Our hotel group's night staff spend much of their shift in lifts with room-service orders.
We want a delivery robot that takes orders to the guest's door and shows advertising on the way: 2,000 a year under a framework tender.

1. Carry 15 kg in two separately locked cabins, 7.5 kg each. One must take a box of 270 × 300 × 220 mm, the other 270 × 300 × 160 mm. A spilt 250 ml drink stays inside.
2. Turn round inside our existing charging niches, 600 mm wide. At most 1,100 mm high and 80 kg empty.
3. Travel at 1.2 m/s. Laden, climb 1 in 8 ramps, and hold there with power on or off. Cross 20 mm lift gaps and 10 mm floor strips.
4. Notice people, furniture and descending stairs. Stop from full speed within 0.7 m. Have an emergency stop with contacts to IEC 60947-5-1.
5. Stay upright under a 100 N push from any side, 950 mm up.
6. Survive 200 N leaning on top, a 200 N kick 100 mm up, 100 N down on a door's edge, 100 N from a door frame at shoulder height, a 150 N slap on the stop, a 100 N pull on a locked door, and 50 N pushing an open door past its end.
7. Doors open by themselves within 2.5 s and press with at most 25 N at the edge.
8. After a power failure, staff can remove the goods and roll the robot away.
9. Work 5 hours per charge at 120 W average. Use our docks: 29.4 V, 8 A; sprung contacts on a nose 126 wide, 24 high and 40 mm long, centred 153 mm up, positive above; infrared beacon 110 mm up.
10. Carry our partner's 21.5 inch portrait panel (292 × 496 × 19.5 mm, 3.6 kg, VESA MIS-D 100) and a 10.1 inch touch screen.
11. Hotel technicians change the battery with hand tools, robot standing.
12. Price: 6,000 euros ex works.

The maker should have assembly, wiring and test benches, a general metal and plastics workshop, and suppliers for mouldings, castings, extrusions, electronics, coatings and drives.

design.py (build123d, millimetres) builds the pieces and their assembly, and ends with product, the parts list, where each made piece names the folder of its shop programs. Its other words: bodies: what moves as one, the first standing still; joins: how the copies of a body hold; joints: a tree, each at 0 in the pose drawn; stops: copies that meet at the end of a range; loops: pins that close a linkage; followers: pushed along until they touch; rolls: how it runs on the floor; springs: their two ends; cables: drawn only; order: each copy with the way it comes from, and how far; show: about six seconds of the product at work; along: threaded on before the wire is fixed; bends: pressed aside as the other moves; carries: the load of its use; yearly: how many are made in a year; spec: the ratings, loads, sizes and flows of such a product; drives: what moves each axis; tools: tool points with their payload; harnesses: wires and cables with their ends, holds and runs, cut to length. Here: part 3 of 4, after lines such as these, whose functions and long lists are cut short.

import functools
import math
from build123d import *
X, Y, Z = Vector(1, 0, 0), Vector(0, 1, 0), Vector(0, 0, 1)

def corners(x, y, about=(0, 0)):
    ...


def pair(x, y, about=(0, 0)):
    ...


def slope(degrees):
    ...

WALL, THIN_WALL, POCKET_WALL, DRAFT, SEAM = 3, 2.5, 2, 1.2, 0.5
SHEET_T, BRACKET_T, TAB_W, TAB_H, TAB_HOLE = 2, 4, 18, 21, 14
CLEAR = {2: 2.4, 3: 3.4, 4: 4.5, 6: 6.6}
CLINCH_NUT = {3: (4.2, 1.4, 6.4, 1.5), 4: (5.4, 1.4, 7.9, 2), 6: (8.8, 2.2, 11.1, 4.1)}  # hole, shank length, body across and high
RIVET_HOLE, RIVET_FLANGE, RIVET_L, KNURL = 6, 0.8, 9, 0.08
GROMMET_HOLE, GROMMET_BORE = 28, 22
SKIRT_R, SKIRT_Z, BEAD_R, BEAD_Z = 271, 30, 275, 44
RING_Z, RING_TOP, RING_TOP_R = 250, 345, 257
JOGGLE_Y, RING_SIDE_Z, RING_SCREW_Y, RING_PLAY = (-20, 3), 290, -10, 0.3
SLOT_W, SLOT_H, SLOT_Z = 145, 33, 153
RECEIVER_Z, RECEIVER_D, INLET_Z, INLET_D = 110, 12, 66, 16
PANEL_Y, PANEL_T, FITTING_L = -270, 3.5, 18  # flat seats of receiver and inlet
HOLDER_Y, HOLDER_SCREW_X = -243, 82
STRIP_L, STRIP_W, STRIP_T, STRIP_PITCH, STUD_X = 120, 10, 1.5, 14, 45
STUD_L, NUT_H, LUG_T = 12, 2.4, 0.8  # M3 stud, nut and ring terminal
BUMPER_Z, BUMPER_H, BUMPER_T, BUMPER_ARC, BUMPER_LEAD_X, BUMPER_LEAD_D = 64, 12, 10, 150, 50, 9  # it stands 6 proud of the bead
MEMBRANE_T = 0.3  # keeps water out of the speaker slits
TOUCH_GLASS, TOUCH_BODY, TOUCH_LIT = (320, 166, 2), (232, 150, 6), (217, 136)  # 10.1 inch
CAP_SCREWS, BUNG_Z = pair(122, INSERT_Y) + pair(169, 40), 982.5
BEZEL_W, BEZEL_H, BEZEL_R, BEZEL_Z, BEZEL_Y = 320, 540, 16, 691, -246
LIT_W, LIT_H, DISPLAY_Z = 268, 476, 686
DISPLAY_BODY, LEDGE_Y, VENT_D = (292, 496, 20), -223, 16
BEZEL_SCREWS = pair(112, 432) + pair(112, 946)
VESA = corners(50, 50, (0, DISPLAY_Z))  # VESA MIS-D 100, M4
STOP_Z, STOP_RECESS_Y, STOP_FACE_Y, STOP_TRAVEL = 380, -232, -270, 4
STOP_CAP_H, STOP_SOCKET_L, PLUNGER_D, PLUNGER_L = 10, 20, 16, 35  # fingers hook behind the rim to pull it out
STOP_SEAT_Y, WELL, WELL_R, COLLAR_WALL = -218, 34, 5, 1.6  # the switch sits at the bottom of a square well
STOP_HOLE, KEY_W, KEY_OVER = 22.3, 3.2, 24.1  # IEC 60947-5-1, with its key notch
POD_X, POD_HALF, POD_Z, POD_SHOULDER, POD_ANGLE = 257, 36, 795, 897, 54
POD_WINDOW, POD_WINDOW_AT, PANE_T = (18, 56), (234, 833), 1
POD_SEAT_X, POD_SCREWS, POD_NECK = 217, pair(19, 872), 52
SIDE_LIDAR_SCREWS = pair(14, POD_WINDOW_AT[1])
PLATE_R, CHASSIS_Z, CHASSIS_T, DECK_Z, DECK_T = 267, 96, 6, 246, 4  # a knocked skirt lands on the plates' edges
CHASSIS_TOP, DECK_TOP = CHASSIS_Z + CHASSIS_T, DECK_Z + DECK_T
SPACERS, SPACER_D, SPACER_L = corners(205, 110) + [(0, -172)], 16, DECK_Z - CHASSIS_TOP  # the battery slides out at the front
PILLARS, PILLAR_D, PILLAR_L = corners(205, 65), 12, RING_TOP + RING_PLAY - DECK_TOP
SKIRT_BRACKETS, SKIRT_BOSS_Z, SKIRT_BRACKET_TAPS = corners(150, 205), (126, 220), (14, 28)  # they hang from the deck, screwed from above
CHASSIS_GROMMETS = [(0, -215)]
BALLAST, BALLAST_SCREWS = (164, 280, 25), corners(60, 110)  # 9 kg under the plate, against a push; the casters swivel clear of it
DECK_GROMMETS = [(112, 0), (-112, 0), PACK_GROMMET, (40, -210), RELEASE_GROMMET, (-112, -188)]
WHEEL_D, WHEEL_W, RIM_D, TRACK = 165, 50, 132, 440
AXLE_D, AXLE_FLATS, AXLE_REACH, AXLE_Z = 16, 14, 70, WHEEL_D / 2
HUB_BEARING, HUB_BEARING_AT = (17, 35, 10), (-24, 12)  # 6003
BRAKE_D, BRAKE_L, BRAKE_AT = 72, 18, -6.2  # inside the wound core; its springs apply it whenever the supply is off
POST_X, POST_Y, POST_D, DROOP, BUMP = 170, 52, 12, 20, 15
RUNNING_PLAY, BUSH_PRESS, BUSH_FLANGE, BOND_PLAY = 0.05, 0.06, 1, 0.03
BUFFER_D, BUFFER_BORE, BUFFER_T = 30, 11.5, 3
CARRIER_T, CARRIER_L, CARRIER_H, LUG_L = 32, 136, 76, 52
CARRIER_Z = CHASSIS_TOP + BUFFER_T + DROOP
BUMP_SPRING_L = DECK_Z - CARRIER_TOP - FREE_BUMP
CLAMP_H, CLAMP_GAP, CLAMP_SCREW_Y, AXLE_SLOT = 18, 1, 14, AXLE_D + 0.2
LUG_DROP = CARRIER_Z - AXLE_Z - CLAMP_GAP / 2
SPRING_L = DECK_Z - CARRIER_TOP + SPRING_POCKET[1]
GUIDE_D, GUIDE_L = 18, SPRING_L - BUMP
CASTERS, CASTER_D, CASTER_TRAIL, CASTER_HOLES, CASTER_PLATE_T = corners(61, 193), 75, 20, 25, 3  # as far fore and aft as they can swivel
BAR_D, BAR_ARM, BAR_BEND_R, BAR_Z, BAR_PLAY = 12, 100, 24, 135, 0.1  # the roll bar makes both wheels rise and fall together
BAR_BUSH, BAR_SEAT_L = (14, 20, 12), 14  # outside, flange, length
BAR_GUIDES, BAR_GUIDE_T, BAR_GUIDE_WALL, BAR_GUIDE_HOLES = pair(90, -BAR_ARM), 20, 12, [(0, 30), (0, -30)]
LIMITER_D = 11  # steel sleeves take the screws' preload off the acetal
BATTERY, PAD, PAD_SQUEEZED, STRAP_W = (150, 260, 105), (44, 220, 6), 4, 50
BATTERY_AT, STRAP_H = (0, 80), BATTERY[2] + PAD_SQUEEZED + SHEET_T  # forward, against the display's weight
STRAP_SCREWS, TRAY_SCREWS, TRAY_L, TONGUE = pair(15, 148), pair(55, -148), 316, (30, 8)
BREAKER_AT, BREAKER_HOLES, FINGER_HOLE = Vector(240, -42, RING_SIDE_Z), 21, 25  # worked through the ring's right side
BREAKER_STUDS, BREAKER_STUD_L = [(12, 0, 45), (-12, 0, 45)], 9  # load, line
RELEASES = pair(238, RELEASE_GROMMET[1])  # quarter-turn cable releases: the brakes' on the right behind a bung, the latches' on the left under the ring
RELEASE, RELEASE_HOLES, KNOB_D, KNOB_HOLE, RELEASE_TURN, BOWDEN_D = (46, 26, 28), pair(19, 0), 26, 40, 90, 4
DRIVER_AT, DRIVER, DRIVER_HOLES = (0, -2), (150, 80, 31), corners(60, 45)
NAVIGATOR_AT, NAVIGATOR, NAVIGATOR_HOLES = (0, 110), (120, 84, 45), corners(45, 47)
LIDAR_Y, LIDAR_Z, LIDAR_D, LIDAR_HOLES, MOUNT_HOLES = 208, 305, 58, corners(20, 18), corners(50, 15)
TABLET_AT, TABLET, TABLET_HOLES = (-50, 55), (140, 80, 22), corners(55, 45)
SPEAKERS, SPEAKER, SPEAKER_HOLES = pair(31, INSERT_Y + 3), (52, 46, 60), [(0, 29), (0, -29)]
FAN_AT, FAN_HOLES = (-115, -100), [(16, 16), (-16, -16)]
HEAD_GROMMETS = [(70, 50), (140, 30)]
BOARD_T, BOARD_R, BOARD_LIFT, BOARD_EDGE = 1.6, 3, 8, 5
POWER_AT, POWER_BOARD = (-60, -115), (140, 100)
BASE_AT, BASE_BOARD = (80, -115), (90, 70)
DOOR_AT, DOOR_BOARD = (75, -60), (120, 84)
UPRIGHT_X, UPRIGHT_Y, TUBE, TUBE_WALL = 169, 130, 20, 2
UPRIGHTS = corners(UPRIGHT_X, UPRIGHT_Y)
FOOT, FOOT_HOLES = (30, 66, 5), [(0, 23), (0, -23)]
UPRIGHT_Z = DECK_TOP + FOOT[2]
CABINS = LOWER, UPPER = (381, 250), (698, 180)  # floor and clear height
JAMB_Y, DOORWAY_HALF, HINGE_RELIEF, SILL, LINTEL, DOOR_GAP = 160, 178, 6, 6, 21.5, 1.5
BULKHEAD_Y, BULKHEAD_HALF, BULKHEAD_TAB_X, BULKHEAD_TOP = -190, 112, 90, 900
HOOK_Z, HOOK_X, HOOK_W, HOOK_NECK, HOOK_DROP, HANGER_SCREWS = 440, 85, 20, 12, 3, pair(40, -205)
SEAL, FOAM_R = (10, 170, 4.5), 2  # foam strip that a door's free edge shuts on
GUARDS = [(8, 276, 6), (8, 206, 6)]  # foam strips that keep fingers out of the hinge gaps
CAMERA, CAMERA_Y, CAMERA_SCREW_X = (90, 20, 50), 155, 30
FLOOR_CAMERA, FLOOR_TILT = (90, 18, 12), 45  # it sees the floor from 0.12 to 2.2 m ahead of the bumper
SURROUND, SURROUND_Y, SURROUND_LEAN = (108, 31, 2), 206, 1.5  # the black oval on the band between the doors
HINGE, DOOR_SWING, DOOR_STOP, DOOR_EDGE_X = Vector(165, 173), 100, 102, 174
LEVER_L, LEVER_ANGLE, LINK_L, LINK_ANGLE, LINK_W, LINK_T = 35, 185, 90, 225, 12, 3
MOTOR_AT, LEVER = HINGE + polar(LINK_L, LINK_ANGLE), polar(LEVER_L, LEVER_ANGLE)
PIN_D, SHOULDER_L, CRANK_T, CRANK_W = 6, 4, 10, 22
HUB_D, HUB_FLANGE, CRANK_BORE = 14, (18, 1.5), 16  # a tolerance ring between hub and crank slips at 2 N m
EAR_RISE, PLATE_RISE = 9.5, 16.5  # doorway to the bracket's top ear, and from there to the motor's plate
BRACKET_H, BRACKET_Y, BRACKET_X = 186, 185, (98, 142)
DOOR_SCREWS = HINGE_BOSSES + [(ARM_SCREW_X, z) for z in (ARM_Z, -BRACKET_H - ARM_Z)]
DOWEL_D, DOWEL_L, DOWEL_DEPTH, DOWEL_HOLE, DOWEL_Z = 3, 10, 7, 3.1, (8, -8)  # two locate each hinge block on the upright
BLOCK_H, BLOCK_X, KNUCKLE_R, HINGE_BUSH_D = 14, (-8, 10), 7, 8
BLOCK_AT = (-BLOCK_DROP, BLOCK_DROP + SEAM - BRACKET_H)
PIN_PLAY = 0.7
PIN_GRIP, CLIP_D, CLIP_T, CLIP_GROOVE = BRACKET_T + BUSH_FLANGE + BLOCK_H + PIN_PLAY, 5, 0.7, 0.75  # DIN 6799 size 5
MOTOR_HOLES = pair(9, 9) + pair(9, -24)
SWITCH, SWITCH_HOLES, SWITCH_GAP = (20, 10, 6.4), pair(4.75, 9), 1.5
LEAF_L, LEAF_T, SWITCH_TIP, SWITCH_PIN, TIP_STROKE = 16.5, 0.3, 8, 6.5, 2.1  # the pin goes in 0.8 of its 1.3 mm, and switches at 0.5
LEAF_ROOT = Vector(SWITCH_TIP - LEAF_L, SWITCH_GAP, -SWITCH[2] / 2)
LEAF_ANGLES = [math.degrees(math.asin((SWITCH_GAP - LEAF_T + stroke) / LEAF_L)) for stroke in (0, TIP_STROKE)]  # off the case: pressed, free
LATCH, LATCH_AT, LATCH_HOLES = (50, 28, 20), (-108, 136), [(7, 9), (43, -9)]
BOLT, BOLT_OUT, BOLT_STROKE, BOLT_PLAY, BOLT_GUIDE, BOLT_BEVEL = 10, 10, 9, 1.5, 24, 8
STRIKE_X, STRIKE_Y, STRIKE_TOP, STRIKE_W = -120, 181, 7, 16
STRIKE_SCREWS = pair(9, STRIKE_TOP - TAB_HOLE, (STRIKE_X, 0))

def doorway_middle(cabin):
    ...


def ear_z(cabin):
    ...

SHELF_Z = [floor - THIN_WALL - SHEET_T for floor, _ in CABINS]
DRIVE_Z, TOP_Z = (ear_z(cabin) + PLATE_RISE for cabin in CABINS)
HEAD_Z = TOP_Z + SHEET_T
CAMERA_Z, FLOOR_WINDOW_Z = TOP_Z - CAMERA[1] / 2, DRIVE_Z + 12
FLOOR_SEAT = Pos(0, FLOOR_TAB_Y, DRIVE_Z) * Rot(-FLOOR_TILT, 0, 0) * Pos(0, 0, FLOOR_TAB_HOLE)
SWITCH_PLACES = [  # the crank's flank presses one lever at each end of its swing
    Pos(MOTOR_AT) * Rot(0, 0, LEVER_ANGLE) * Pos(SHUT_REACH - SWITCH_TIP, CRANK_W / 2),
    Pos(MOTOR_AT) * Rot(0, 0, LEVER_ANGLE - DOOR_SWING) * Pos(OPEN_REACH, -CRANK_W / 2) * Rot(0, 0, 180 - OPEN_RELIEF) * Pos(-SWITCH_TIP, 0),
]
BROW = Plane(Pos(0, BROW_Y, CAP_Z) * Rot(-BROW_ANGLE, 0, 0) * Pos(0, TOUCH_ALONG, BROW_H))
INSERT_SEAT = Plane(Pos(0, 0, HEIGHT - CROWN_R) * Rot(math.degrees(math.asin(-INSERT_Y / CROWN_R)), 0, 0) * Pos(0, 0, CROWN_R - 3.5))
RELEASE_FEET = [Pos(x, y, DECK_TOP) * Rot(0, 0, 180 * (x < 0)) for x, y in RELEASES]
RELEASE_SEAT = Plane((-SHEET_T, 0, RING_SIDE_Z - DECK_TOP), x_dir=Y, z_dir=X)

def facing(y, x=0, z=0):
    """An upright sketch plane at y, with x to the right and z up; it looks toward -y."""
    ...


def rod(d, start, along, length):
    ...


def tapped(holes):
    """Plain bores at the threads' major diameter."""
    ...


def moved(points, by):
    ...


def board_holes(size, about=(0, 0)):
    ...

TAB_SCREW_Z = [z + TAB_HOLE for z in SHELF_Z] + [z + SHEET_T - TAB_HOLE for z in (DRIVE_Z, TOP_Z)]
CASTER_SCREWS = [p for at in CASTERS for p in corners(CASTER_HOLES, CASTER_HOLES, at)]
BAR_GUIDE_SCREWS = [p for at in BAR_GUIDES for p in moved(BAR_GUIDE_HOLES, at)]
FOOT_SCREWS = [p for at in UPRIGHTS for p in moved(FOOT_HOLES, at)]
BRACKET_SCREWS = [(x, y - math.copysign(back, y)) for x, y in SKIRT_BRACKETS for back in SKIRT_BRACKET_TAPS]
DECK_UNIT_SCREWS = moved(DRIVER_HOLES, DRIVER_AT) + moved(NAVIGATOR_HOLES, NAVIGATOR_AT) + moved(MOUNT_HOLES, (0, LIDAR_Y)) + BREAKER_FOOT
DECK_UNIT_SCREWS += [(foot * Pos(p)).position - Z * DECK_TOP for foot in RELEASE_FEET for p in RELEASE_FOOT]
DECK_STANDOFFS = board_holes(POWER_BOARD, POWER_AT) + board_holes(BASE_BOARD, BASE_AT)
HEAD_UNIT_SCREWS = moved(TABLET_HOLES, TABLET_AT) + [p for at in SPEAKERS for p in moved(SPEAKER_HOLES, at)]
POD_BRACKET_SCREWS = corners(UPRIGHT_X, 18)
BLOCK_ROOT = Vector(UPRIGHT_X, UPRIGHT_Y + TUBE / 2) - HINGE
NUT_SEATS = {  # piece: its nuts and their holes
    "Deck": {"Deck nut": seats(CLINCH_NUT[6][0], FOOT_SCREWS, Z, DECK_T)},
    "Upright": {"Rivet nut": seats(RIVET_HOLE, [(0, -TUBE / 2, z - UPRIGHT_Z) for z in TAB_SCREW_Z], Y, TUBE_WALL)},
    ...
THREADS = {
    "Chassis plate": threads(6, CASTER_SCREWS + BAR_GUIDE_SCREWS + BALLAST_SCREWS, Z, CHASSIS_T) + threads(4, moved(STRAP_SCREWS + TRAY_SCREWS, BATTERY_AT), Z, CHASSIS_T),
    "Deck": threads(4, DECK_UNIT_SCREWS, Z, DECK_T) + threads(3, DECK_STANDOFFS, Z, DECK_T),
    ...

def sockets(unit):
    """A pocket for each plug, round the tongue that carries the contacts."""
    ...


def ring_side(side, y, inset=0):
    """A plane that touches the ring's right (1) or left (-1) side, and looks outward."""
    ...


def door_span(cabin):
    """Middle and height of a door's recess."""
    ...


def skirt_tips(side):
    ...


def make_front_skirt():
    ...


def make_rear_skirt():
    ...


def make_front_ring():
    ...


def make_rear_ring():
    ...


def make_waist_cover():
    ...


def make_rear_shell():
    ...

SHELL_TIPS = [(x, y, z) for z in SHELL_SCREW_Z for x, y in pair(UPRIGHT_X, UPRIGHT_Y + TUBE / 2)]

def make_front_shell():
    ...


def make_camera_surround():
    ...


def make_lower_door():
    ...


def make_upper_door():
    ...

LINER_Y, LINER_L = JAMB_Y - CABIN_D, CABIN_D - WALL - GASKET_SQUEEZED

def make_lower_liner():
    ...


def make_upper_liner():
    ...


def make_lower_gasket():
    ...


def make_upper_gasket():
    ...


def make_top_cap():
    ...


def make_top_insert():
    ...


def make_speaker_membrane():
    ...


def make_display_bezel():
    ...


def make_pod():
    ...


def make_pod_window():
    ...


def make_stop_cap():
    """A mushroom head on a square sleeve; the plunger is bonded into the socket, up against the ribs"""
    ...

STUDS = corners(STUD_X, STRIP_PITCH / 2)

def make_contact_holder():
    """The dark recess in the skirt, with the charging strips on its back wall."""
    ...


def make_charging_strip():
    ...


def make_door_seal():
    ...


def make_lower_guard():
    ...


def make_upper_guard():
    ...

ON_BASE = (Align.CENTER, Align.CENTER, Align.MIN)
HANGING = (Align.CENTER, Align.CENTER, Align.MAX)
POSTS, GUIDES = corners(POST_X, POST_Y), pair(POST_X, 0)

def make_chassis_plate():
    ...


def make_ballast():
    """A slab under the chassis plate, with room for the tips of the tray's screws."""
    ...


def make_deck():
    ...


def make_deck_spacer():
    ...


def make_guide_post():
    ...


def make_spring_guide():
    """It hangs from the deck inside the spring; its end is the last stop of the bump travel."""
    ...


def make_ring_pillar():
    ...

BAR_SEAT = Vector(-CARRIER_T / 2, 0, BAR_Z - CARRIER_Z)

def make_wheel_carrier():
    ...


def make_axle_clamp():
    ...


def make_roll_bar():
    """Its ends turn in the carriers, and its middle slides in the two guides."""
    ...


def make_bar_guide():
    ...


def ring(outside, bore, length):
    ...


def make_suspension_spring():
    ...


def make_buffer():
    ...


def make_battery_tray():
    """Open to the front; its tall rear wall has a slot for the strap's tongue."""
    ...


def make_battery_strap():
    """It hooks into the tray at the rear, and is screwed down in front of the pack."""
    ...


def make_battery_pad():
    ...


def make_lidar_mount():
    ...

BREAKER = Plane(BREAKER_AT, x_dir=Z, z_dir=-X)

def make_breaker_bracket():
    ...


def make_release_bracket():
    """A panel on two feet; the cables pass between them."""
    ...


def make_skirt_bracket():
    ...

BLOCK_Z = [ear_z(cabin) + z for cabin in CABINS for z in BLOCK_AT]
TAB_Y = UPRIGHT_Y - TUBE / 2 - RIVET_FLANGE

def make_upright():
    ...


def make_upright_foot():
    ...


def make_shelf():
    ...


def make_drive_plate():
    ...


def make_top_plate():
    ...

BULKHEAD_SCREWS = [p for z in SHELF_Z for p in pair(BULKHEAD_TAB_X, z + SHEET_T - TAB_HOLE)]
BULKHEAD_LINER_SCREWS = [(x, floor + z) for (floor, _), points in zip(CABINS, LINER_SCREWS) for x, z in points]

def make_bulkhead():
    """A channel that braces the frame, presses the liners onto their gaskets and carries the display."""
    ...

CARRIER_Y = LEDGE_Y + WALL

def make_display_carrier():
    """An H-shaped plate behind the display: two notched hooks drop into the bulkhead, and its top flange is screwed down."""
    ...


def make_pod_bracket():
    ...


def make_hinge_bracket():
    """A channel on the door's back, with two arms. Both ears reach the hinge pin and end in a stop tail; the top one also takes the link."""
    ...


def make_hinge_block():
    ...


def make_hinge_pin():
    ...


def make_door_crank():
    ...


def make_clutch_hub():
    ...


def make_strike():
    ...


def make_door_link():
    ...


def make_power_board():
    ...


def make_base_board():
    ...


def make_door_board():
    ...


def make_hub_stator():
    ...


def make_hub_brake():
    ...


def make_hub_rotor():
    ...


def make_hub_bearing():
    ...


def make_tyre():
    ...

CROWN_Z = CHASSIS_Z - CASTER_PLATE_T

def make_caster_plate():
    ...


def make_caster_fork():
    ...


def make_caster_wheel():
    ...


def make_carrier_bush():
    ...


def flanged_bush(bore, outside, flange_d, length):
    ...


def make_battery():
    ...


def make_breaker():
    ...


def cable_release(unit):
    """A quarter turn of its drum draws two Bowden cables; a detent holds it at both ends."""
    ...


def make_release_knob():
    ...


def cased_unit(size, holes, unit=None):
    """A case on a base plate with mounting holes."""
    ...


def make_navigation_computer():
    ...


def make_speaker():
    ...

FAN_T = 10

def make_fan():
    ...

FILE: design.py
def make_aerial():
    with BuildPart() as aerial:
        Cone(4.5, 3.5, 42, align=ON_BASE)
        fillet(aerial.edges().sort_by(Axis.Z)[-1], 2)
    return aerial.part


def scanner(unit, side, base_h, head_d, head_h):  # the mirror turns inside the fixed head
    with BuildPart() as lidar:
        with BuildSketch():
            RectangleRounded(side, side, 6)
        extrude(amount=base_h)
        add(rod(head_d, (0, 0, base_h), Z, head_h))
        fillet(lidar.edges().sort_by(Axis.Z)[-1], 2)
        add(sockets(unit) + tapped(THREADS[unit]), mode=Mode.SUBTRACT)
    return lidar.part


def stereo_camera(unit, width, height, depth):
    with BuildPart() as camera:
        with BuildSketch(facing(0)):
            RectangleRounded(width, height, 6)
        extrude(amount=-depth)
        add([rod(d, (x, depth, 0), -Y, 1) for x, d in ((-30, 11), (-10, 7), (8, 9), (30, 11))], mode=Mode.SUBTRACT)  # lenses
        add(tapped(THREADS[unit]), mode=Mode.SUBTRACT)
    return camera.part


def make_depth_camera():
    with BuildPart() as camera:
        add(stereo_camera("Depth camera", *CAMERA))
        add(sockets("Depth camera"), mode=Mode.SUBTRACT)
    return camera.part


LEAD_OUT, LEAD_BOOT_L = -Y.rotate(Axis.X, FLOOR_TILT), 7


def make_floor_camera():
    with BuildPart() as camera:
        add(stereo_camera("Floor camera", *FLOOR_CAMERA))
        add(rod(6, LEAD_OUT * -LEAD_BOOT_L, LEAD_OUT, 2 * LEAD_BOOT_L))  # the lead's boot
    return camera.part


def make_display():
    with BuildPart() as display:
        with BuildSketch(facing(0)):
            RectangleRounded(*DISPLAY_BODY[:2], 3)
        extrude(amount=DISPLAY_BODY[2] - SEAM)
        with BuildSketch(facing(0)):  # cover pane over the lit area
            RectangleRounded(LIT_W, LIT_H, 1)
        extrude(amount=LEDGE_Y - BEZEL_Y - SEAM)
        add(sockets("Display") + tapped(THREADS["Display"]), mode=Mode.SUBTRACT)
    return display.part


def make_touch_screen():
    with BuildPart() as screen:
        with BuildSketch():
            RectangleRounded(*TOUCH_GLASS[:2], 40)
        extrude(amount=-TOUCH_GLASS[2])
        Box(*TOUCH_LIT, 0.2, align=HANGING, mode=Mode.SUBTRACT)
        with Locations((0, 0, -TOUCH_GLASS[2])):
            Box(*TOUCH_BODY, align=HANGING)
        with Locations((-60, -52, -TOUCH_GLASS[2])):  # controller
            Box(80, 36, 15, align=HANGING)
        add(sockets("Touch screen"), mode=Mode.SUBTRACT)
    return screen.part


def make_door_motor():
    with BuildPart() as motor:
        with BuildSketch():  # worm gearbox
            with Locations((0, -8)):
                RectangleRounded(32, 46, 3)
        extrude(amount=22)
        add(rod(24, (0, -30, 12.5), -Y, 42))  # motor and encoder
        add([rod(PIN_D + 0.05, (0, 0, 0), Z, 20), rod(20.4, (0, 0, 7.9), Z, 6.2)], mode=Mode.SUBTRACT)
        add(sockets("Door motor") + tapped(THREADS["Door motor"]), mode=Mode.SUBTRACT)
    return motor.part


SHAFT_FLAT, SHAFT_L = 2.5, 12


def make_door_motor_shaft():
    with BuildPart() as shaft:
        add([rod(PIN_D - 0.02, (0, 0, -SHAFT_L), Z, SHAFT_L + 19), rod(20, (0, 0, 8), Z, 6)])  # with its worm wheel
        with Locations((0, SHAFT_FLAT + 1, -1)):
            Box(PIN_D, 2, SHAFT_L, align=HANGING, mode=Mode.SUBTRACT)
    return shaft.part


def make_tolerance_ring():
    with BuildPart() as band:
        add(ring(CRANK_BORE + BUSH_PRESS, HUB_D - BUSH_PRESS, CRANK_T))
        with Locations((0, HUB_D / 2)):
            Box(5, 5, CRANK_T, align=ON_BASE, mode=Mode.SUBTRACT)
    return band.part


BOLT_AXIS = Plane((0, 0, -LATCH[2] / 2), x_dir=Y, z_dir=X)


def make_door_latch():
    with BuildPart() as latch:
        Box(*LATCH, align=(Align.MIN, Align.CENTER, Align.MAX))
        for side, start, length in ((BOLT + 0.1, 0, BOLT_GUIDE), (BOLT + 2.2, BOLT_GUIDE, 2 + BOLT_STROKE)):
            with BuildSketch(BOLT_AXIS.offset(start)):
                Rectangle(side, side)
            extrude(amount=length, mode=Mode.SUBTRACT)
        add(tapped(THREADS["Door latch"]), mode=Mode.SUBTRACT)
    return latch.part


def make_latch_bolt():
    with BuildPart() as bolt:
        for side, start, length in ((BOLT, -BOLT_OUT, BOLT_OUT + BOLT_GUIDE), (BOLT + 2, BOLT_GUIDE, 2)):
            with BuildSketch(BOLT_AXIS.offset(start)):
                Rectangle(side, side)
            extrude(amount=length)
        chamfer(bolt.edges().filter_by(Axis.Z).group_by(Axis.X)[0].sort_by(Axis.Y)[-1], BOLT_BEVEL)  # the strike pushes it back
    return bolt.part


def make_door_switch():
    with BuildPart() as switch:
        with BuildSketch():
            with Locations((0, SWITCH_GAP + SWITCH[1] / 2)):
                Rectangle(*SWITCH[:2])
            with Locations(*SWITCH_HOLES):
                Circle(CLEAR[2] / 2, mode=Mode.SUBTRACT)
        extrude(amount=-SWITCH[2])
        with BuildSketch(Plane(LEAF_ROOT)):  # seat of the leaf's knuckle, and the pin's way in
            Circle(0.85)
            with Locations((SWITCH_PIN, 0)):
                Rectangle(3.4, 7)
        extrude(amount=2.05, both=True, mode=Mode.SUBTRACT)
    return switch.part


def make_switch_lever():
    with BuildPart() as lever:
        with BuildSketch():
            Rectangle(LEAF_L, LEAF_T, align=(Align.MIN, Align.MAX))
            Circle(0.8)
            with Locations((SWITCH_PIN, 0)):
                Rectangle(2, 3, align=(Align.CENTER, Align.MIN))
        extrude(amount=2, both=True)
    return lever.part


def make_stop_switch():
    with BuildPart() as switch:
        Cylinder(14.5, 4, align=ON_BASE)
        Cylinder(11, 12, align=HANGING)
        Box(KEY_W - 0.2, KEY_OVER - STOP_HOLE / 2 - 0.2, WALL - SEAM, align=(Align.CENTER, Align.MIN, Align.MAX))  # key
        Box(14.5, 16, 32, align=HANGING)  # contact block
        add([rod(PLUNGER_D + 0.1, (0, 0, 4), -Z, 8), rod(18.2, (0, 0, -3), -Z, 2 + STOP_TRAVEL), *sockets("Stop switch")], mode=Mode.SUBTRACT)
    return switch.part


def make_stop_plunger():
    with BuildPart() as plunger:
        add([rod(PLUNGER_D, (0, 0, -3), Z, 3 + PLUNGER_L), rod(18, (0, 0, -3), -Z, 2)])
    return plunger.part


def panel_fitting(d, head_h, unit=None):
    with BuildPart() as fitting:
        Cylinder(d / 2 + 2, head_h, align=ON_BASE)
        fillet(fitting.edges().sort_by(Axis.Z)[-1], 1)
        Cylinder(d / 2, 12, align=HANGING)
        Cylinder(d / 2 - 1, FITTING_L, align=HANGING)
        if unit:
            add(sockets(unit), mode=Mode.SUBTRACT)
    return fitting.part


def make_inlet_cap():
    with BuildPart() as cap:
        Cylinder(12.5, 4.5, align=ON_BASE)
        fillet(cap.edges().sort_by(Axis.Z)[-1], 1.5)
        add([rod(19.4, (0, 0, 0), Z, 3), rod(15, (0, 0, 4), Z, 1)], mode=Mode.SUBTRACT)
    return cap.part


def make_bumper_strip():
    with BuildPart() as strip:
        with BuildSketch(Plane.XZ.rotated((0, 0, 90 - BUMPER_ARC / 2))) as section:
            with Locations((SKIRT_R + BUMPER_T / 2, 0)):
                Rectangle(BUMPER_T, BUMPER_H)
            fillet(section.vertices().group_by(Axis.X)[-1], 5)
        revolve(axis=Axis.Z, revolution_arc=BUMPER_ARC)
    return strip.part


def grommet(plate_t):
    with BuildPart() as part:
        Cylinder(GROMMET_HOLE / 2, plate_t, align=ON_BASE)
        add([rod(GROMMET_HOLE + 4, (0, 0, plate_t), Z, 2), rod(GROMMET_HOLE + 1.2, (0, 0, 0), -Z, 2)])
        Hole(GROMMET_BORE / 2)
        fillet(part.edges().filter_by(GeomType.CIRCLE).group_by(SortBy.RADIUS)[0], 1.5)
    return part.part


# ---------------------------------------------------------------- fasteners

BUTTON_HEAD = {3: (5.7, 1.65, 2), 4: (7.6, 2.2, 2.5), 6: (10.5, 3.3, 4)}  # ISO 7380: across, high, key
CAP_HEAD = {2: (3.8, 2, 1.5), 6: (10, 6, 5)}  # ISO 4762


@functools.cache
def screw(d, length, head, domed=True):
    across, high, key = head
    with BuildPart() as part:
        Cylinder(across / 2, high, align=ON_BASE)
        fillet(part.edges().sort_by(Axis.Z)[-1], high * (0.8 if domed else 0.1))
        Cylinder(d / 2, length, align=HANGING)
        with BuildSketch(Plane.XY.offset(high)):
            RegularPolygon(key / 2, 6, major_radius=False)
        extrude(amount=-0.6 * high, mode=Mode.SUBTRACT)
    return part.part


def button_screw(d, length):
    return screw(d, length, BUTTON_HEAD[d])


def cap_screw(d, length):
    return screw(d, length, CAP_HEAD[d], False)


def tapping_screw(length):
    return screw(4.2, length, (8, 3.4, 3))


def make_link_pin():
    with BuildPart() as pin:
        add(screw(4, SHOULDER_L + 5, (10, 2, 3), False))
        Cylinder((PIN_D - RUNNING_PLAY) / 2, SHOULDER_L, align=HANGING)
    return pin.part


SET_SCREW_L = 4


def make_set_screw():
    with BuildPart() as part:
        Cylinder(2, SET_SCREW_L, align=HANGING)
        with BuildSketch():
            RegularPolygon(1, 6, major_radius=False)
        extrude(amount=-2, mode=Mode.SUBTRACT)
    return part.part


def nut(d, flats, high):
    with BuildPart() as part:
        with BuildSketch():
            RegularPolygon(flats / 2, 6, major_radius=False)
            Circle(d / 2, mode=Mode.SUBTRACT)
        extrude(amount=high)
    return part.part


def clinch_nut(d):
    hole, shank, across, high = CLINCH_NUT[d]
    with BuildPart() as part:
        Cylinder(across / 2, high, align=ON_BASE)
        Cylinder((hole + KNURL) / 2, shank, align=HANGING)
        Hole(d / 2)
    return part.part


def make_rivet_nut():
    with BuildPart() as part:
        Cylinder(4.5, RIVET_FLANGE, align=ON_BASE)
        Cylinder(RIVET_HOLE / 2, RIVET_L, align=HANGING)
        add(rod(8, (0, 0, -TUBE_WALL), -Z, 1.2))  # the bulge that setting raises
        Hole(2)
    return part.part


def make_cap_bung():
    with BuildPart() as bung:
        Cylinder(6.65, 4, align=ON_BASE)
        fillet(bung.edges().filter_by(GeomType.CIRCLE), 0.6)
    return bung.part


def ring_bung(hole):
    with BuildPart() as bung:
        Cylinder(hole / 2 + 2, 1.5, align=ON_BASE)
        fillet(bung.edges().sort_by(Axis.Z)[-1], 1)
        Cylinder(hole / 2 + 0.2, WALL + 1, align=HANGING)
        Cylinder(hole / 2 - 2, WALL + 1, align=HANGING, mode=Mode.SUBTRACT)
    return bung.part


def make_hinge_dowel():
    with BuildPart() as dowel:
        Cylinder(DOWEL_D / 2, DOWEL_L, align=ON_BASE)
        chamfer(dowel.edges().filter_by(GeomType.CIRCLE), 0.3)
    return dowel.part


def make_standoff():
    with BuildPart() as part:
        with BuildSketch():
            RegularPolygon(2.75, 6, major_radius=False)
        extrude(amount=BOARD_LIFT)
        Cylinder(1.5, 5, align=HANGING)
        add(tapped(THREADS["Standoff"]), mode=Mode.SUBTRACT)
    return part.part


def make_strip_stud():  # its head sinks flush into the strip
    with BuildPart() as stud:
        Cylinder(1.5, STUD_L, align=ON_BASE)
        Cylinder(1.5 + KNURL / 2, STRIP_T, align=ON_BASE)
    return stud.part


def make_hinge_clip():
    with BuildPart() as clip:
        with BuildSketch():
            Circle(5.5)
            Circle(CLIP_D / 2, mode=Mode.SUBTRACT)
            with Locations((4, 0)):
                Rectangle(8, 4.1, mode=Mode.SUBTRACT)
        extrude(amount=CLIP_T)
    return clip.part


# ---------------------------------------------------------------- where the copies stand

def aim(at, way):
    return Plane(at, z_dir=way).location


def upright_at(points, z, way=Z):
    return [aim(Vector(p) + Z * z, way) for p in points]


def level_at(points, y, way):
    return [aim((x, y, z), way) for x, z in points]

def on(parents, *places):
    return [parent * place for parent in parents for place in places]


HERE = [Location()]
SIDES = [Location(), Rot(0, 0, 180)]  # right, left
HUBS = on(SIDES, Plane((TRACK / 2, 0, AXLE_Z), x_dir=Y, z_dir=X).location)
CARRIERS = on(SIDES, Pos(POST_X, 0, CARRIER_Z))
POST_FEET = on(SIDES, Pos(POST_X, POST_Y, CHASSIS_TOP), Pos(POST_X, -POST_Y, CHASSIS_TOP))
CASTER_AXES = [Pos(at) for at in CASTERS]
UPRIGHT_FEET = [Pos(x, y, DECK_TOP) * SIDES[y < 0] for x, y in UPRIGHTS]
EARS = [Pos(0, 0, ear_z(cabin)) for cabin in CABINS]  # lower, upper
MOTOR_PLATES = on(EARS, Pos(0, 0, PLATE_RISE))
MOTORS = on(MOTOR_PLATES, Pos(MOTOR_AT + Z * SHEET_T))
LATCHES = on(MOTOR_PLATES, Pos(LATCH_AT))
CRANKS = on(EARS, Pos(MOTOR_AT + Z * SHOULDER_L) * Rot(0, 0, LEVER_ANGLE))
HINGE_PINS = on(EARS, Pos(HINGE), Pos(HINGE - Z * (BRACKET_H + PIN_PLAY - SEAM)) * Rot(180, 0, 0))
GUARD_PLACES = [Plane((DOORWAY_HALF, JAMB_Y + guard[0] / 2, door_span(cabin)[0]), x_dir=Y, z_dir=X).location for guard, cabin in zip(GUARDS, CABINS)]
CAMERAS = [FLOOR_SEAT, Pos(0, CAMERA_Y, CAMERA_Z)]
GASKETS = [facing(JAMB_Y - WALL, z=doorway_middle(cabin)).location for cabin in CABINS]
STOP = facing(STOP_SEAT_Y, z=STOP_Z).location
RELEASE_SEATS = on(RELEASE_FEET, RELEASE_SEAT.location)  # brakes, latches
TRAY = [Pos(*BATTERY_AT, CHASSIS_TOP)]
HINGE_BLOCKS = [Pos(HINGE + Z * z) for z in BLOCK_Z]
RECEIVER, INLET = (facing(PANEL_Y, z=z).location for z in (RECEIVER_Z, INLET_Z))
FLIP = Rot(180, 0, 0)
BOARD_Z = DECK_TOP + BOARD_LIFT
STANDOFFS = upright_at(DECK_STANDOFFS, DECK_TOP) + upright_at(board_holes(DOOR_BOARD, DOOR_AT), HEAD_Z)
STUD_POINTS = [(x, SLOT_Z + z) for x, z in STUDS]
PANE_Y = POD_HALF - THIN_WALL + (POD_X - THIN_WALL - POD_WINDOW_AT[0]) * slope(DRAFT)
TAB_SCREWS = [[aim((x, y, z), Y * -y) for x, y in corners(UPRIGHT_X, TAB_Y - SHEET_T)] for z in TAB_SCREW_Z]

PLACES = {
    "Chassis plate": [Pos(0, 0, CHASSIS_Z)],
    "Chassis grommet": upright_at(CHASSIS_GROMMETS, CHASSIS_Z),
    "Ballast": [Pos(0, 0, CHASSIS_Z - BALLAST[2])],
    "Ballast screw": upright_at(BALLAST_SCREWS, CHASSIS_Z - BALLAST[2], -Z),
    "Caster plate": CASTER_AXES,
    "Caster fork": CASTER_AXES,
    "Caster wheel": on(CASTER_AXES, *[aim((0, -CASTER_TRAIL, CASTER_D / 2), way) for way in (X, -X)]),
    "Caster screw": upright_at(CASTER_SCREWS, CROWN_Z, -Z),
    "Hub stator": HUBS,
    "Hub brake": on(HUBS, Pos(0, 0, BRAKE_AT)),
    "Hub rotor": HUBS,
    "Hub bearing": on(HUBS, *[Pos(0, 0, z) for z in HUB_BEARING_AT]),
    "Tyre": HUBS,
    "Wheel carrier": CARRIERS,
    "Carrier bush": on(CARRIERS, *[aim((0, y, z), way) for z, way in ((CARRIER_H, Z), (0, -Z)) for y in (POST_Y, -POST_Y)]),
    "Axle clamp": on(CARRIERS, Pos(0, 0, -LUG_DROP - CLAMP_GAP)),
    "Clamp screw": on(CARRIERS, *[aim((0, y, -LUG_DROP - CLAMP_GAP - CLAMP_H), -Z) for y in (CLAMP_SCREW_Y, -CLAMP_SCREW_Y)]),
    "Bar bush": on(CARRIERS, aim(BAR_SEAT, -X)),
    "Roll bar": [Pos(0, 0, BAR_Z)],
    "Bar guide": [Pos(*at, CHASSIS_TOP) for at in BAR_GUIDES],
    "Bar guide sleeve": upright_at(BAR_GUIDE_SCREWS, CHASSIS_TOP),
    "Bar guide screw": upright_at(BAR_GUIDE_SCREWS, CHASSIS_TOP + BAR_GUIDE_WALL),
    "Guide post": POST_FEET,
    "Buffer": POST_FEET,
    "Bump spring": on(POST_FEET, Pos(0, 0, SPACER_L - BUMP_SPRING_L)),
    "Suspension spring": upright_at(GUIDES, DECK_Z - SPRING_L),
    "Spring guide": upright_at(GUIDES, DECK_Z - GUIDE_L),
    "Guide screw": upright_at(GUIDES, DECK_TOP),
    "Deck spacer": upright_at(SPACERS, CHASSIS_TOP),
    "Chassis screw": upright_at(POSTS + SPACERS, CHASSIS_Z, -Z),
    "Battery tray": TRAY,
    "Tray screw": on(TRAY, *upright_at(TRAY_SCREWS, SHEET_T)),
    "Battery": on(TRAY, Pos(0, 0, SHEET_T)),
    "Battery pad": on(TRAY, Pos(0, 0, STRAP_H - PAD[2])),
    "Battery strap": on(TRAY, Pos(0, 0, SHEET_T)),
    "Strap screw": on(TRAY, *upright_at(STRAP_SCREWS, 2 * SHEET_T)),
    "Breaker bracket": HERE,
    "Breaker": [BREAKER.location],
    "Breaker screw": on([BREAKER.location], *upright_at(pair(BREAKER_HOLES, 0), -SHEET_T, -Z)),
    "Breaker nut": on([BREAKER.location], *upright_at(BREAKER_STUDS, LUG_T)),
    "Release bracket": RELEASE_FEET,
    "Brake release": RELEASE_SEATS[:1],
    "Brake knob": RELEASE_SEATS[:1],
    "Latch release": RELEASE_SEATS[1:],
    "Latch knob": RELEASE_SEATS[1:],
    "Release screw": on(RELEASE_SEATS, *upright_at(RELEASE_HOLES, SHEET_T)),
    "Deck": [Pos(0, 0, DECK_Z)],
    "Deck grommet": upright_at(DECK_GROMMETS, DECK_Z),
    "Deck screw": upright_at(POSTS + SPACERS, DECK_TOP),
    "Ring pillar": upright_at(PILLARS, DECK_TOP),
    "Pillar screw": upright_at(PILLARS, DECK_Z, -Z),
    "Wheel driver": [Pos(*DRIVER_AT, DECK_TOP)],
    "Navigation computer": [Pos(*NAVIGATOR_AT, DECK_TOP)],
    "Lidar mount": [Pos(0, LIDAR_Y, DECK_TOP)],
    "Lidar": [Pos(0, LIDAR_Y, LIDAR_Z)],
    "Lidar screw": upright_at(moved(LIDAR_HOLES, (0, LIDAR_Y)), LIDAR_Z - SHEET_T, -Z),
    "Unit screw": upright_at(DECK_UNIT_SCREWS[:8], DECK_TOP + WALL) + upright_at(DECK_UNIT_SCREWS[8:], DECK_TOP + SHEET_T),
    "Standoff": STANDOFFS,
    "Power board": [Pos(*POWER_AT, BOARD_Z)],
    "Base board": [Pos(*BASE_AT, BOARD_Z)],
    "Door board": [Pos(*DOOR_AT, HEAD_Z + BOARD_LIFT)],
    "Board screw": on(STANDOFFS, Pos(0, 0, BOARD_LIFT + BOARD_T)),
    "Upright foot": UPRIGHT_FEET,
    "Upright": on(UPRIGHT_FEET, Pos(0, 0, FOOT[2])),
    "Foot screw": upright_at(FOOT_SCREWS, UPRIGHT_Z),
    "Front skirt": HERE,
    "Rear skirt": HERE,
    "Skirt bracket": [Pos(x, y, DECK_Z) * SIDES[y < 0] for x, y in SKIRT_BRACKETS],
    "Skirt screw": [aim(Vector(tip) - Y * side * BRACKET_T, Y * -side) for side in (1, -1) for tip in skirt_tips(side)],
    "Bracket screw": upright_at(BRACKET_SCREWS, DECK_TOP),
    "Bumper strip": [Pos(0, 0, BUMPER_Z)],
    "Contact holder": HERE,
    "Charging strip": [facing(HOLDER_Y, z=SLOT_Z + z).location for z in (STRIP_PITCH / 2, -STRIP_PITCH / 2)],
    "Strip stud": level_at(STUD_POINTS, HOLDER_Y - STRIP_T, Y),
    "Strip nut": level_at(STUD_POINTS, HOLDER_Y + THIN_WALL, Y),
    "Terminal nut": level_at(STUD_POINTS[::2], HOLDER_Y + THIN_WALL + NUT_H + LUG_T, Y),
    "Holder screw": level_at(pair(HOLDER_SCREW_X, SLOT_Z), HOLDER_Y + THIN_WALL, Y),
    "Dock receiver": [RECEIVER],
    "Receiver nut": [RECEIVER * Pos(0, 0, -PANEL_T) * FLIP],
    "Charge inlet": [INLET],
    "Inlet nut": [INLET * Pos(0, 0, -PANEL_T) * FLIP],
    "Inlet cap": [INLET],
    "Front ring": HERE,
    "Rear ring": HERE,
    "Ring nut": [ring_side(side, RING_SCREW_Y, WALL + THIN_WALL).location * FLIP for side in (1, -1)],
    "Ring screw": [ring_side(side, RING_SCREW_Y).location for side in (1, -1)],
    "Switch bung": [ring_side(1, BREAKER_AT.Y).location],
    "Release bung": [ring_side(1, RELEASES[0][1]).location],
    "Waist cover": HERE,
    "Waist screw": upright_at(PILLARS, RING_TOP + RING_PLAY + WALL),
    "Shelf": [Pos(0, 0, z) for z in SHELF_Z],
    "Drive plate": MOTOR_PLATES[:1],
    "Top plate": MOTOR_PLATES[1:],
    "Frame screw": sum(TAB_SCREWS, []),
    "Head grommet": upright_at(HEAD_GROMMETS, TOP_Z),
    "Door motor": MOTORS,
    "Door motor shaft": on(MOTORS, Rot(0, 0, LEVER_ANGLE)),
    "Motor screw": on(MOTORS, *upright_at(MOTOR_HOLES, -SHEET_T, -Z)),
    "Clutch hub": CRANKS,
    "Tolerance ring": CRANKS,
    "Door crank": CRANKS,
    "Set screw": on(CRANKS, aim((0, SHAFT_FLAT + SET_SCREW_L, CRANK_T / 2), Y)),
    "Door switch": on(MOTOR_PLATES, *SWITCH_PLACES),
    "Switch lever": on(MOTOR_PLATES, *[at * Pos(LEAF_ROOT) * Rot(0, 0, -angle) for at, angle in zip(SWITCH_PLACES, LEAF_ANGLES)]),
    "Switch screw": on(on(MOTOR_PLATES, *SWITCH_PLACES), *upright_at(SWITCH_HOLES, -SWITCH[2], -Z)),
    "Door latch": LATCHES,
    "Latch bolt": LATCHES,
    "Latch screw": on(LATCHES, *upright_at(LATCH_HOLES, SHEET_T)),
    "Floor camera": CAMERAS[:1],
    "Depth camera": CAMERAS[1:],
    "Camera screw": on(CAMERAS, *level_at(pair(CAMERA_SCREW_X, 0), -SHEET_T, -Y)),
    "Display computer": [Pos(*TABLET_AT, HEAD_Z)],
    "Aerial": level_at([(TABLET_AT[0] + x, HEAD_Z + 13) for x in (-35, 0, 35)], TABLET_AT[1] + TABLET[1] / 2, Y),
    "Speaker": [Pos(*at, HEAD_Z) for at in SPEAKERS],
    "Head screw": upright_at(HEAD_UNIT_SCREWS, HEAD_Z + WALL),
    "Fan": [Pos(*FAN_AT, HEAD_Z)],
    "Fan screw": upright_at(moved(FAN_HOLES, FAN_AT), HEAD_Z + FAN_T),
    "Pod bracket": SIDES,
    "Side lidar": on(SIDES, Plane((POD_SEAT_X, 0, POD_WINDOW_AT[1]), x_dir=Y, z_dir=X).location),
    "Side lidar screw": on(SIDES, *[aim((POD_SEAT_X - SHEET_T, y, z), -X) for y, z in SIDE_LIDAR_SCREWS]),
    "Pod": SIDES,
    "Pod window": on(SIDES, *[Pos(POD_WINDOW_AT[0], side * PANE_Y, POD_WINDOW_AT[1]) * Rot(0, 0, -side * DRAFT) * Rot(side * 90, 0, 0) for side in (1, -1)]),
    "Pod screw": on(SIDES, *[aim((POD_SEAT_X - SHEET_T, y, z), -X) for y, z in POD_SCREWS]),
    "Pod bracket screw": upright_at(POD_BRACKET_SCREWS, HEAD_Z + SHEET_T),
    "Front shell": HERE,
    "Shell screw": [aim(Vector(tip) - Y * TUBE_WALL, -Y) for tip in SHELL_TIPS],
    "Door seal": [Pos(DOOR_GAP + SEAL[0] / 2 - DOORWAY_HALF, JAMB_Y, door_span(cabin)[0]) * Rot(-90, 0, 0) for cabin in CABINS],
    "Camera surround": [Pos(0, SURROUND_Y, FLOOR_WINDOW_Z) * Rot(SURROUND_LEAN - 90, 0, 0)],
    "Lower gasket": GASKETS[:1],
    "Upper gasket": GASKETS[1:],
    "Lower guard": GUARD_PLACES[:1],
    "Upper guard": GUARD_PLACES[1:],
    "Lower door": HERE,
    "Upper door": HERE,
    "Hinge bracket": EARS,
    "Door screw": on(EARS, *level_at(DOOR_SCREWS, BRACKET_Y - BRACKET_T, -Y)),
    "Strike": EARS,
    "Strike screw": on(EARS, *level_at(STRIKE_SCREWS, STRIKE_Y - SHEET_T, -Y)),
    "Hinge block": HINGE_BLOCKS,
    "Hinge dowel": on(HINGE_BLOCKS, *[aim(BLOCK_ROOT + (0, DOWEL_DEPTH, z), -Y) for z in DOWEL_Z]),
    "Hinge bush": on(EARS, *[aim(HINGE + Z * z + way * BLOCK_H / 2, way) for z, way in zip(BLOCK_AT, (Z, -Z))]),
    "Hinge pin": HINGE_PINS,
    "Hinge clip": on(HINGE_PINS, Pos(0, 0, -PIN_GRIP - CLIP_T)),
    "Hinge screw": level_at([(UPRIGHT_X, z) for z in BLOCK_Z], UPRIGHT_Y + TUBE / 2 - TUBE_WALL, -Y),
    "Door link": on(EARS, Pos(HINGE + LEVER + Z * (SHOULDER_L - LINK_T) / 2) * Rot(0, 0, LINK_ANGLE)),
    "Link pin": on(EARS, Pos(HINGE + LEVER + Z * SHOULDER_L), Pos(MOTOR_AT + LEVER) * FLIP),
    "Lower liner": [Pos(0, LINER_Y, LOWER[0])],
    "Upper liner": [Pos(0, LINER_Y, UPPER[0])],
    "Bulkhead": HERE,
    "Bulkhead screw": level_at(BULKHEAD_SCREWS, BULKHEAD_Y - SHEET_T, -Y),
    "Liner screw": level_at(BULKHEAD_LINER_SCREWS, BULKHEAD_Y - SHEET_T, -Y),
    "Rear shell": HERE,
    "Display": [Pos(0, LEDGE_Y, DISPLAY_Z)],
    "Display carrier": HERE,
    "Display screw": level_at(VESA, CARRIER_Y + SHEET_T, Y),
    "Display bezel": HERE,
    "Bezel screw": level_at(BEZEL_SCREWS, CARRIER_Y + SHEET_T, Y),
    "Hanger screw": upright_at(HANGER_SCREWS, BULKHEAD_TOP + SHEET_T),
    "Stop switch": [STOP],
    "Stop plunger": [STOP],
    "Stop switch nut": [STOP * Pos(0, 0, -WALL) * FLIP],
    "Stop cap": [facing(STOP_FACE_Y + STOP_CAP_H, z=STOP_Z).location],
    "Top cap": HERE,
    "Cap screw": upright_at(CAP_SCREWS, HEAD_Z + WALL),
    "Cap bung": upright_at(CAP_SCREWS, BUNG_Z),
    "Speaker membrane": [INSERT_SEAT.location],
    "Top insert": [INSERT_SEAT.offset(MEMBRANE_T).location],
    "Touch screen": [BROW.location],
}
PLACES |= {name: on(PLACES[host], *[aim(seat["at"], -seat["along"]) for seat in holes]) for host, nuts in NUT_SEATS.items() for name, holes in nuts.items()}


def placed(name, piece):
    return [place * piece for place in PLACES[name]]


if __name__ == "__main__":
    assembly = Compound(children=[
        *placed("Chassis plate", make_chassis_plate()),  # Chassis plate
        *placed("Chassis grommet", grommet(CHASSIS_T)),  # Chassis grommet
        *placed("Ballast", make_ballast()),  # Ballast
        *placed("Ballast screw", cap_screw(6, 30)),  # Ballast screw
        *placed("Caster plate", make_caster_plate()),  # Caster plate
        *placed("Caster fork", make_caster_fork()),  # Caster fork
        *placed("Caster wheel", make_caster_wheel()),  # Caster wheel
        *placed("Caster screw", button_screw(6, 8)),  # Caster screw
        *placed("Hub stator", make_hub_stator()),  # Hub stator
        *placed("Hub brake", make_hub_brake()),  # Hub brake
        *placed("Hub rotor", make_hub_rotor()),  # Hub rotor
        *placed("Hub bearing", make_hub_bearing()),  # Hub bearing
        *placed("Tyre", make_tyre()),  # Tyre
        *placed("Wheel carrier", make_wheel_carrier()),  # Wheel carrier
        *placed("Carrier bush", make_carrier_bush()),  # Carrier bush
        *placed("Axle clamp", make_axle_clamp()),  # Axle clamp
        *placed("Clamp screw", cap_screw(6, 30)),  # Clamp screw
        *placed("Bar bush", flanged_bush(BAR_D + BAR_PLAY, *BAR_BUSH)),  # Bar bush
        *placed("Roll bar", make_roll_bar()),  # Roll bar
        *placed("Bar guide", make_bar_guide()),  # Bar guide
        *placed("Bar guide sleeve", ring(LIMITER_D + KNURL, CLEAR[6], BAR_GUIDE_WALL)),  # Bar guide sleeve
        *placed("Bar guide screw", button_screw(6, 20)),  # Bar guide screw
        *placed("Guide post", make_guide_post()),  # Guide post
        *placed("Buffer", make_buffer()),  # Buffer
        *placed("Bump spring", ring(BUFFER_D, BUFFER_BORE, BUMP_SPRING_L)),  # Bump spring
        *placed("Suspension spring", make_suspension_spring()),  # Suspension spring
        *placed("Spring guide", make_spring_guide()),  # Spring guide
        *placed("Guide screw", button_screw(6, 16)),  # Guide screw
        *placed("Deck spacer", make_deck_spacer()),  # Deck spacer
        *placed("Chassis screw", button_screw(6, 16)),  # Chassis screw
        *placed("Battery tray", make_battery_tray()),  # Battery tray
        *placed("Tray screw", button_screw(4, 8)),  # Tray screw
        *placed("Battery", make_battery()),  # Battery
        *placed("Battery pad", make_battery_pad()),  # Battery pad
        *placed("Battery strap", make_battery_strap()),  # Battery strap
        *placed("Strap screw", button_screw(4, 10)),  # Strap screw
        *placed("Breaker bracket", make_breaker_bracket()),  # Breaker bracket
        *placed("Breaker", make_breaker()),  # Breaker
        *placed("Breaker screw", button_screw(3, 6)),  # Breaker screw
        *placed("Breaker nut", nut(5, 8, 4.7)),  # Breaker nut
        *placed("Release bracket", make_release_bracket()),  # Release bracket
        *placed("Brake release", cable_release("Brake release")),  # Brake release
        *placed("Brake knob", make_release_knob()),  # Brake knob
        *placed("Latch release", cable_release("Latch release")),  # Latch release
        *placed("Latch knob", make_release_knob()),  # Latch knob
        *placed("Release screw", button_screw(3, 6)),  # Release screw
        *placed("Deck", make_deck()),  # Deck
        *placed("Deck nut", clinch_nut(6)),  # Deck nut
        *placed("Deck grommet", grommet(DECK_T)),  # Deck grommet
        *placed("Deck screw", button_screw(6, 16)),  # Deck screw
        *placed("Ring pillar", make_ring_pillar()),  # Ring pillar
        *placed("Pillar screw", button_screw(4, 12)),  # Pillar screw
        *placed("Wheel driver", cased_unit(DRIVER, DRIVER_HOLES, "Wheel driver")),  # Wheel driver
        *placed("Navigation computer", make_navigation_computer()),  # Navigation computer
        *placed("Lidar mount", make_lidar_mount()),  # Lidar mount
        *placed("Lidar", scanner("Lidar", 60, 33, LIDAR_D, 25)),  # Lidar
        *placed("Lidar screw", button_screw(3, 6)),  # Lidar screw
        *placed("Unit screw", button_screw(4, 8)),  # Unit screw
        *placed("Standoff", make_standoff()),  # Standoff
        *placed("Power board", make_power_board()),  # Power board
        *placed("Base board", make_base_board()),  # Base board
        *placed("Door board", make_door_board()),  # Door board
        *placed("Board screw", button_screw(3, 6)),  # Board screw
        *placed("Upright foot", make_upright_foot()),  # Upright foot
        *placed("Upright", make_upright()),  # Upright
        *placed("Rivet nut", make_rivet_nut()),  # Rivet nut
        *placed("Foot screw", button_screw(6, 16)),  # Foot screw
        *placed("Front skirt", make_front_skirt()),  # Front skirt
        *placed("Rear skirt", make_rear_skirt()),  # Rear skirt
        *placed("Skirt bracket", make_skirt_bracket()),  # Skirt bracket
        *placed("Skirt screw", tapping_screw(13)),  # Skirt screw
        *placed("Bracket screw", button_screw(4, 10)),  # Bracket screw
        *placed("Bumper strip", make_bumper_strip()),  # Bumper strip
        *placed("Contact holder", make_contact_holder()),  # Contact holder
        *placed("Charging strip", make_charging_strip()),  # Charging strip
        *placed("Strip stud", make_strip_stud()),  # Strip stud
        *placed("Strip nut", nut(3, 5.5, NUT_H)),  # Strip nut
        *placed("Terminal nut", nut(3, 5.5, NUT_H)),  # Terminal nut
        *placed("Holder screw", tapping_screw(13)),  # Holder screw
        *placed("Dock receiver", panel_fitting(RECEIVER_D, 2)),  # Dock receiver
        *placed("Receiver nut", nut(12, 17, 4)),  # Receiver nut
        *placed("Charge inlet", panel_fitting(INLET_D, 3, "Charge inlet")),  # Charge inlet
        *placed("Inlet nut", nut(16, 19, 4)),  # Inlet nut
        *placed("Inlet cap", make_inlet_cap()),  # Inlet cap
        *placed("Front ring", make_front_ring()),  # Front ring
        *placed("Rear ring", make_rear_ring()),  # Rear ring
        *placed("Ring nut", clinch_nut(4)),  # Ring nut
        *placed("Ring screw", button_screw(4, 8)),  # Ring screw
        *placed("Switch bung", ring_bung(FINGER_HOLE)),  # Switch bung
        *placed("Release bung", ring_bung(KNOB_HOLE)),  # Release bung
        *placed("Waist cover", make_waist_cover()),  # Waist cover
        *placed("Waist screw", button_screw(4, 10)),  # Waist screw
        *placed("Shelf", make_shelf()),  # Shelf
        *placed("Shelf nut", clinch_nut(4)),  # Shelf nut
        *placed("Drive plate", make_drive_plate()),  # Drive plate
        *placed("Top plate", make_top_plate()),  # Top plate
        *placed("Head nut", clinch_nut(4)),  # Head nut
        *placed("Small head nut", clinch_nut(3)),  # Small head nut
        *placed("Frame screw", button_screw(4, 12)),  # Frame screw
        *placed("Head grommet", grommet(SHEET_T)),  # Head grommet
        *placed("Door motor", make_door_motor()),  # Door motor
        *placed("Door motor shaft", make_door_motor_shaft()),  # Door motor shaft
        *placed("Motor screw", button_screw(3, 6)),  # Motor screw
        *placed("Clutch hub", make_clutch_hub()),  # Clutch hub
        *placed("Tolerance ring", make_tolerance_ring()),  # Tolerance ring
        *placed("Door crank", make_door_crank()),  # Door crank
        *placed("Set screw", make_set_screw()),  # Set screw
        *placed("Door switch", make_door_switch()),  # Door switch
        *placed("Switch lever", make_switch_lever()),  # Switch lever
        *placed("Switch screw", cap_screw(2, 10)),  # Switch screw
        *placed("Door latch", make_door_latch()),  # Door latch
        *placed("Latch bolt", make_latch_bolt()),  # Latch bolt
        *placed("Latch screw", button_screw(3, 6)),  # Latch screw
        *placed("Floor camera", make_floor_camera()),  # Floor camera
        *placed("Depth camera", make_depth_camera()),  # Depth camera
        *placed("Camera screw", button_screw(3, 6)),  # Camera screw
        *placed("Display computer", cased_unit(TABLET, TABLET_HOLES, "Display computer")),  # Display computer
        *placed("Aerial", make_aerial()),  # Aerial
        *placed("Speaker", make_speaker()),  # Speaker
        *placed("Head screw", button_screw(4, 8)),  # Head screw
        *placed("Fan", make_fan()),  # Fan
        *placed("Fan screw", button_screw(3, 14)),  # Fan screw
        *placed("Pod bracket", make_pod_bracket()),  # Pod bracket
        *placed("Side lidar", scanner("Side lidar", 38, 10, 35, 20)),  # Side lidar
        *placed("Side lidar screw", button_screw(3, 6)),  # Side lidar screw
        *placed("Pod", make_pod()),  # Pod
        *placed("Pod window", make_pod_window()),  # Pod window
        *placed("Pod screw", tapping_screw(13)),  # Pod screw
        *placed("Pod bracket screw", button_screw(4, 8)),  # Pod bracket screw
        *placed("Front shell", make_front_shell()),  # Front shell
        *placed("Shell screw", tapping_screw(13)),  # Shell screw
        *placed("Camera surround", make_camera_surround()),  # Camera surround
        *placed("Lower gasket", make_lower_gasket()),  # Lower gasket
        *placed("Upper gasket", make_upper_gasket()),  # Upper gasket
        *placed("Lower guard", make_lower_guard()),  # Lower guard
        *placed("Upper guard", make_upper_guard()),  # Upper guard
        *placed("Door seal", make_door_seal()),  # Door seal
        *placed("Lower door", make_lower_door()),  # Lower door
        *placed("Upper door", make_upper_door()),  # Upper door
        *placed("Hinge bracket", make_hinge_bracket()),  # Hinge bracket
        *placed("Door screw", tapping_screw(13)),  # Door screw
        *placed("Strike", make_strike()),  # Strike
        *placed("Strike screw", tapping_screw(13)),  # Strike screw
        *placed("Hinge block", make_hinge_block()),  # Hinge block
        *placed("Hinge dowel", make_hinge_dowel()),  # Hinge dowel
        *placed("Hinge bush", flanged_bush(PIN_D, HINGE_BUSH_D, 12, 12)),  # Hinge bush
        *placed("Hinge pin", make_hinge_pin()),  # Hinge pin
        *placed("Hinge clip", make_hinge_clip()),  # Hinge clip
        *placed("Hinge screw", button_screw(4, 10)),  # Hinge screw
        *placed("Door link", make_door_link()),  # Door link
        *placed("Link pin", make_link_pin()),  # Link pin
        *placed("Lower liner", make_lower_liner()),  # Lower liner
        *placed("Upper liner", make_upper_liner()),  # Upper liner
        *placed("Bulkhead", make_bulkhead()),  # Bulkhead
        *placed("Bulkhead nut", clinch_nut(4)),  # Bulkhead nut
        *placed("Bulkhead screw", button_screw(4, 8)),  # Bulkhead screw
        *placed("Liner screw", tapping_screw(13)),  # Liner screw
        *placed("Rear shell", make_rear_shell()),  # Rear shell
        *placed("Display", make_display()),  # Display
        *placed("Display carrier", make_display_carrier()),  # Display carrier
        *placed("Display screw", button_screw(4, 12)),  # Display screw
        *placed("Display bezel", make_display_bezel()),  # Display bezel
        *placed("Bezel screw", tapping_screw(16)),  # Bezel screw
        *placed("Hanger screw", button_screw(4, 8)),  # Hanger screw
        *placed("Stop switch", make_stop_switch()),  # Stop switch
        *placed("Stop plunger", make_stop_plunger()),  # Stop plunger
        *placed("Stop switch nut", nut(22, 27, 4)),  # Stop switch nut
        *placed("Stop cap", make_stop_cap()),  # Stop cap
        *placed("Top cap", make_top_cap()),  # Top cap
        *placed("Cap screw", button_screw(4, 8)),  # Cap screw
        *placed("Cap bung", make_cap_bung()),  # Cap bung

        *placed("Speaker membrane", make_speaker_membrane()),  # Speaker membrane
        *placed("Top insert", make_top_insert()),  # Top insert
        *placed("Touch screen", make_touch_screen()),  # Touch screen
    ])


# ---------------------------------------------------------------- pieces

STEEL, GALVANISED, ALUMINIUM = "mild steel S235", "galvanised steel DX51D", "aluminium 6061-T6"
IVORY, ROSE, BLUSH, RED, BLACK = "#e6e0d2 plastic", "#d6bcc4 plastic", "#e0cfcb plastic", "#d22844 plastic", "black plastic"
HUB_MOTOR = "6.5 inch direct-drive hub servo motor 24 V 250 W, 6.5 N m, with spring-applied brake 6 N m and its cable hand release, 1024-line encoder, Hall sensors and tyre"
CASTER = "twin-wheel swivel castor 75 mm, 60 kg, ball race, polyurethane tread"
DOOR_MOTOR = "self-locking worm gear motor 24 V 5 W, 300:1, 1.5 N m, with Hall encoder and suppression capacitors"
SOLENOID = "solenoid slam bolt 12 V 1 A, spring locked, 9 mm stroke, with bolt switch and cable release"
BRAKE_RELEASE = "quarter-turn actuator for two Bowden cables, with detents and position switch"
LATCH_RELEASE = "quarter-turn actuator for two Bowden cables, with detents"
MICROSWITCH = "subminiature lever microswitch 30 V 0.1 A"
STOP_SWITCH = "emergency stop switch 22 mm, latching push-pull, 2 NC contacts 24 V 2 A"
MEDIA_COMPUTER = "media computer 12 V 10 W with amplifier, Wi-Fi, 4G, lift radio and their aerials"


def made(material, finish):
    return {"material": material, "finish": finish}


def unit(name, finish, grams, material="ABS"):
    return {"bought": name, "finish": finish, "grams": grams, "material": material}


PIECES = {
    "Chassis plate": made(STEEL, "black paint"),
    "Chassis grommet": unit("snap grommet for a 28 mm hole in 6 mm plate", "black rubber", 3, "rubber"),
    "Ballast": made(STEEL, "black paint"),
    "Ballast screw": {"bought": "ISO4762 M6x30 with thread lock"},
    "Caster plate": unit(CASTER, "zinc steel", 140, "steel"),
    "Caster fork": unit(CASTER, "zinc steel", 190, "zinc"),
    "Caster wheel": unit(CASTER, "dark grey plastic", 70, "PA6"),
    "Caster screw": {"bought": "ISO7380 M6x8 with thread lock"},
    "Hub stator": unit(HUB_MOTOR, "steel", 1750, "steel"),
    "Hub brake": unit(HUB_MOTOR, "steel", 350, "steel"),
    "Hub rotor": unit(HUB_MOTOR, "aluminium", 1250, "aluminium"),
    "Hub bearing": unit(HUB_MOTOR, "steel", 40, "steel"),
    "Tyre": unit(HUB_MOTOR, "black rubber", 420, "rubber"),
    "Wheel carrier": made(ALUMINIUM, "aluminium"),
    "Carrier bush": unit("sealed linear ball bearing LM12UU, 12 x 21 x 30", "steel", 42, "steel"),
    "Axle clamp": made(ALUMINIUM, "aluminium"),
    "Clamp screw": {"bought": "ISO4762 M6x30 with thread lock"},
    "Bar bush": unit("flanged polymer plain bush 12 x 14 x 12", "dark grey plastic", 1, "acetal"),
    "Roll bar": made("alloy steel 42CrMo4", "zinc steel"),
    "Bar guide": made("acetal (POM)", BLACK),
    "Bar guide sleeve": unit("knurled compression limiter M6 x 12", "zinc steel", 3, "steel"),
    "Bar guide screw": {"bought": "ISO7380 M6x20 with thread lock"},
    "Guide post": made("hardened shaft steel", "steel"),
    "Buffer": made("rubber NR", "black rubber"),
    "Bump spring": unit("hollow rubber buffer 30 x 33 for a 12 mm rod, 55 Shore A, 60 N/mm", "black rubber", 23, "rubber NR"),
    "Suspension spring": made("spring steel", "blackened steel"),
    "Spring guide": made("acetal (POM)", BLACK),
    "Guide screw": {"bought": "ISO7380 M6x16"},
    "Deck spacer": made(ALUMINIUM, "aluminium"),
    "Chassis screw": {"bought": "ISO7380 M6x16 with thread lock"},
    "Battery tray": made(GALVANISED, "zinc steel"),
    "Tray screw": {"bought": "ISO7380 M4x8 with thread lock"},
    "Battery": unit("lithium-ion battery 25.2 V 30 Ah, 7S, with protection board, thermistor, and fused power and charge ports", "#2a5fb0 plastic", 6000),
    "Battery pad": made("foam", "black foam"),
    "Battery strap": made(GALVANISED, "zinc steel"),
    "Strap screw": {"bought": "ISO7380 M4x10 with thread lock"},
    "Breaker bracket": made(GALVANISED, "zinc steel"),
    "Breaker": unit("rocker circuit breaker and main switch 30 A 80 V DC, M5 studs", BLACK, 65),
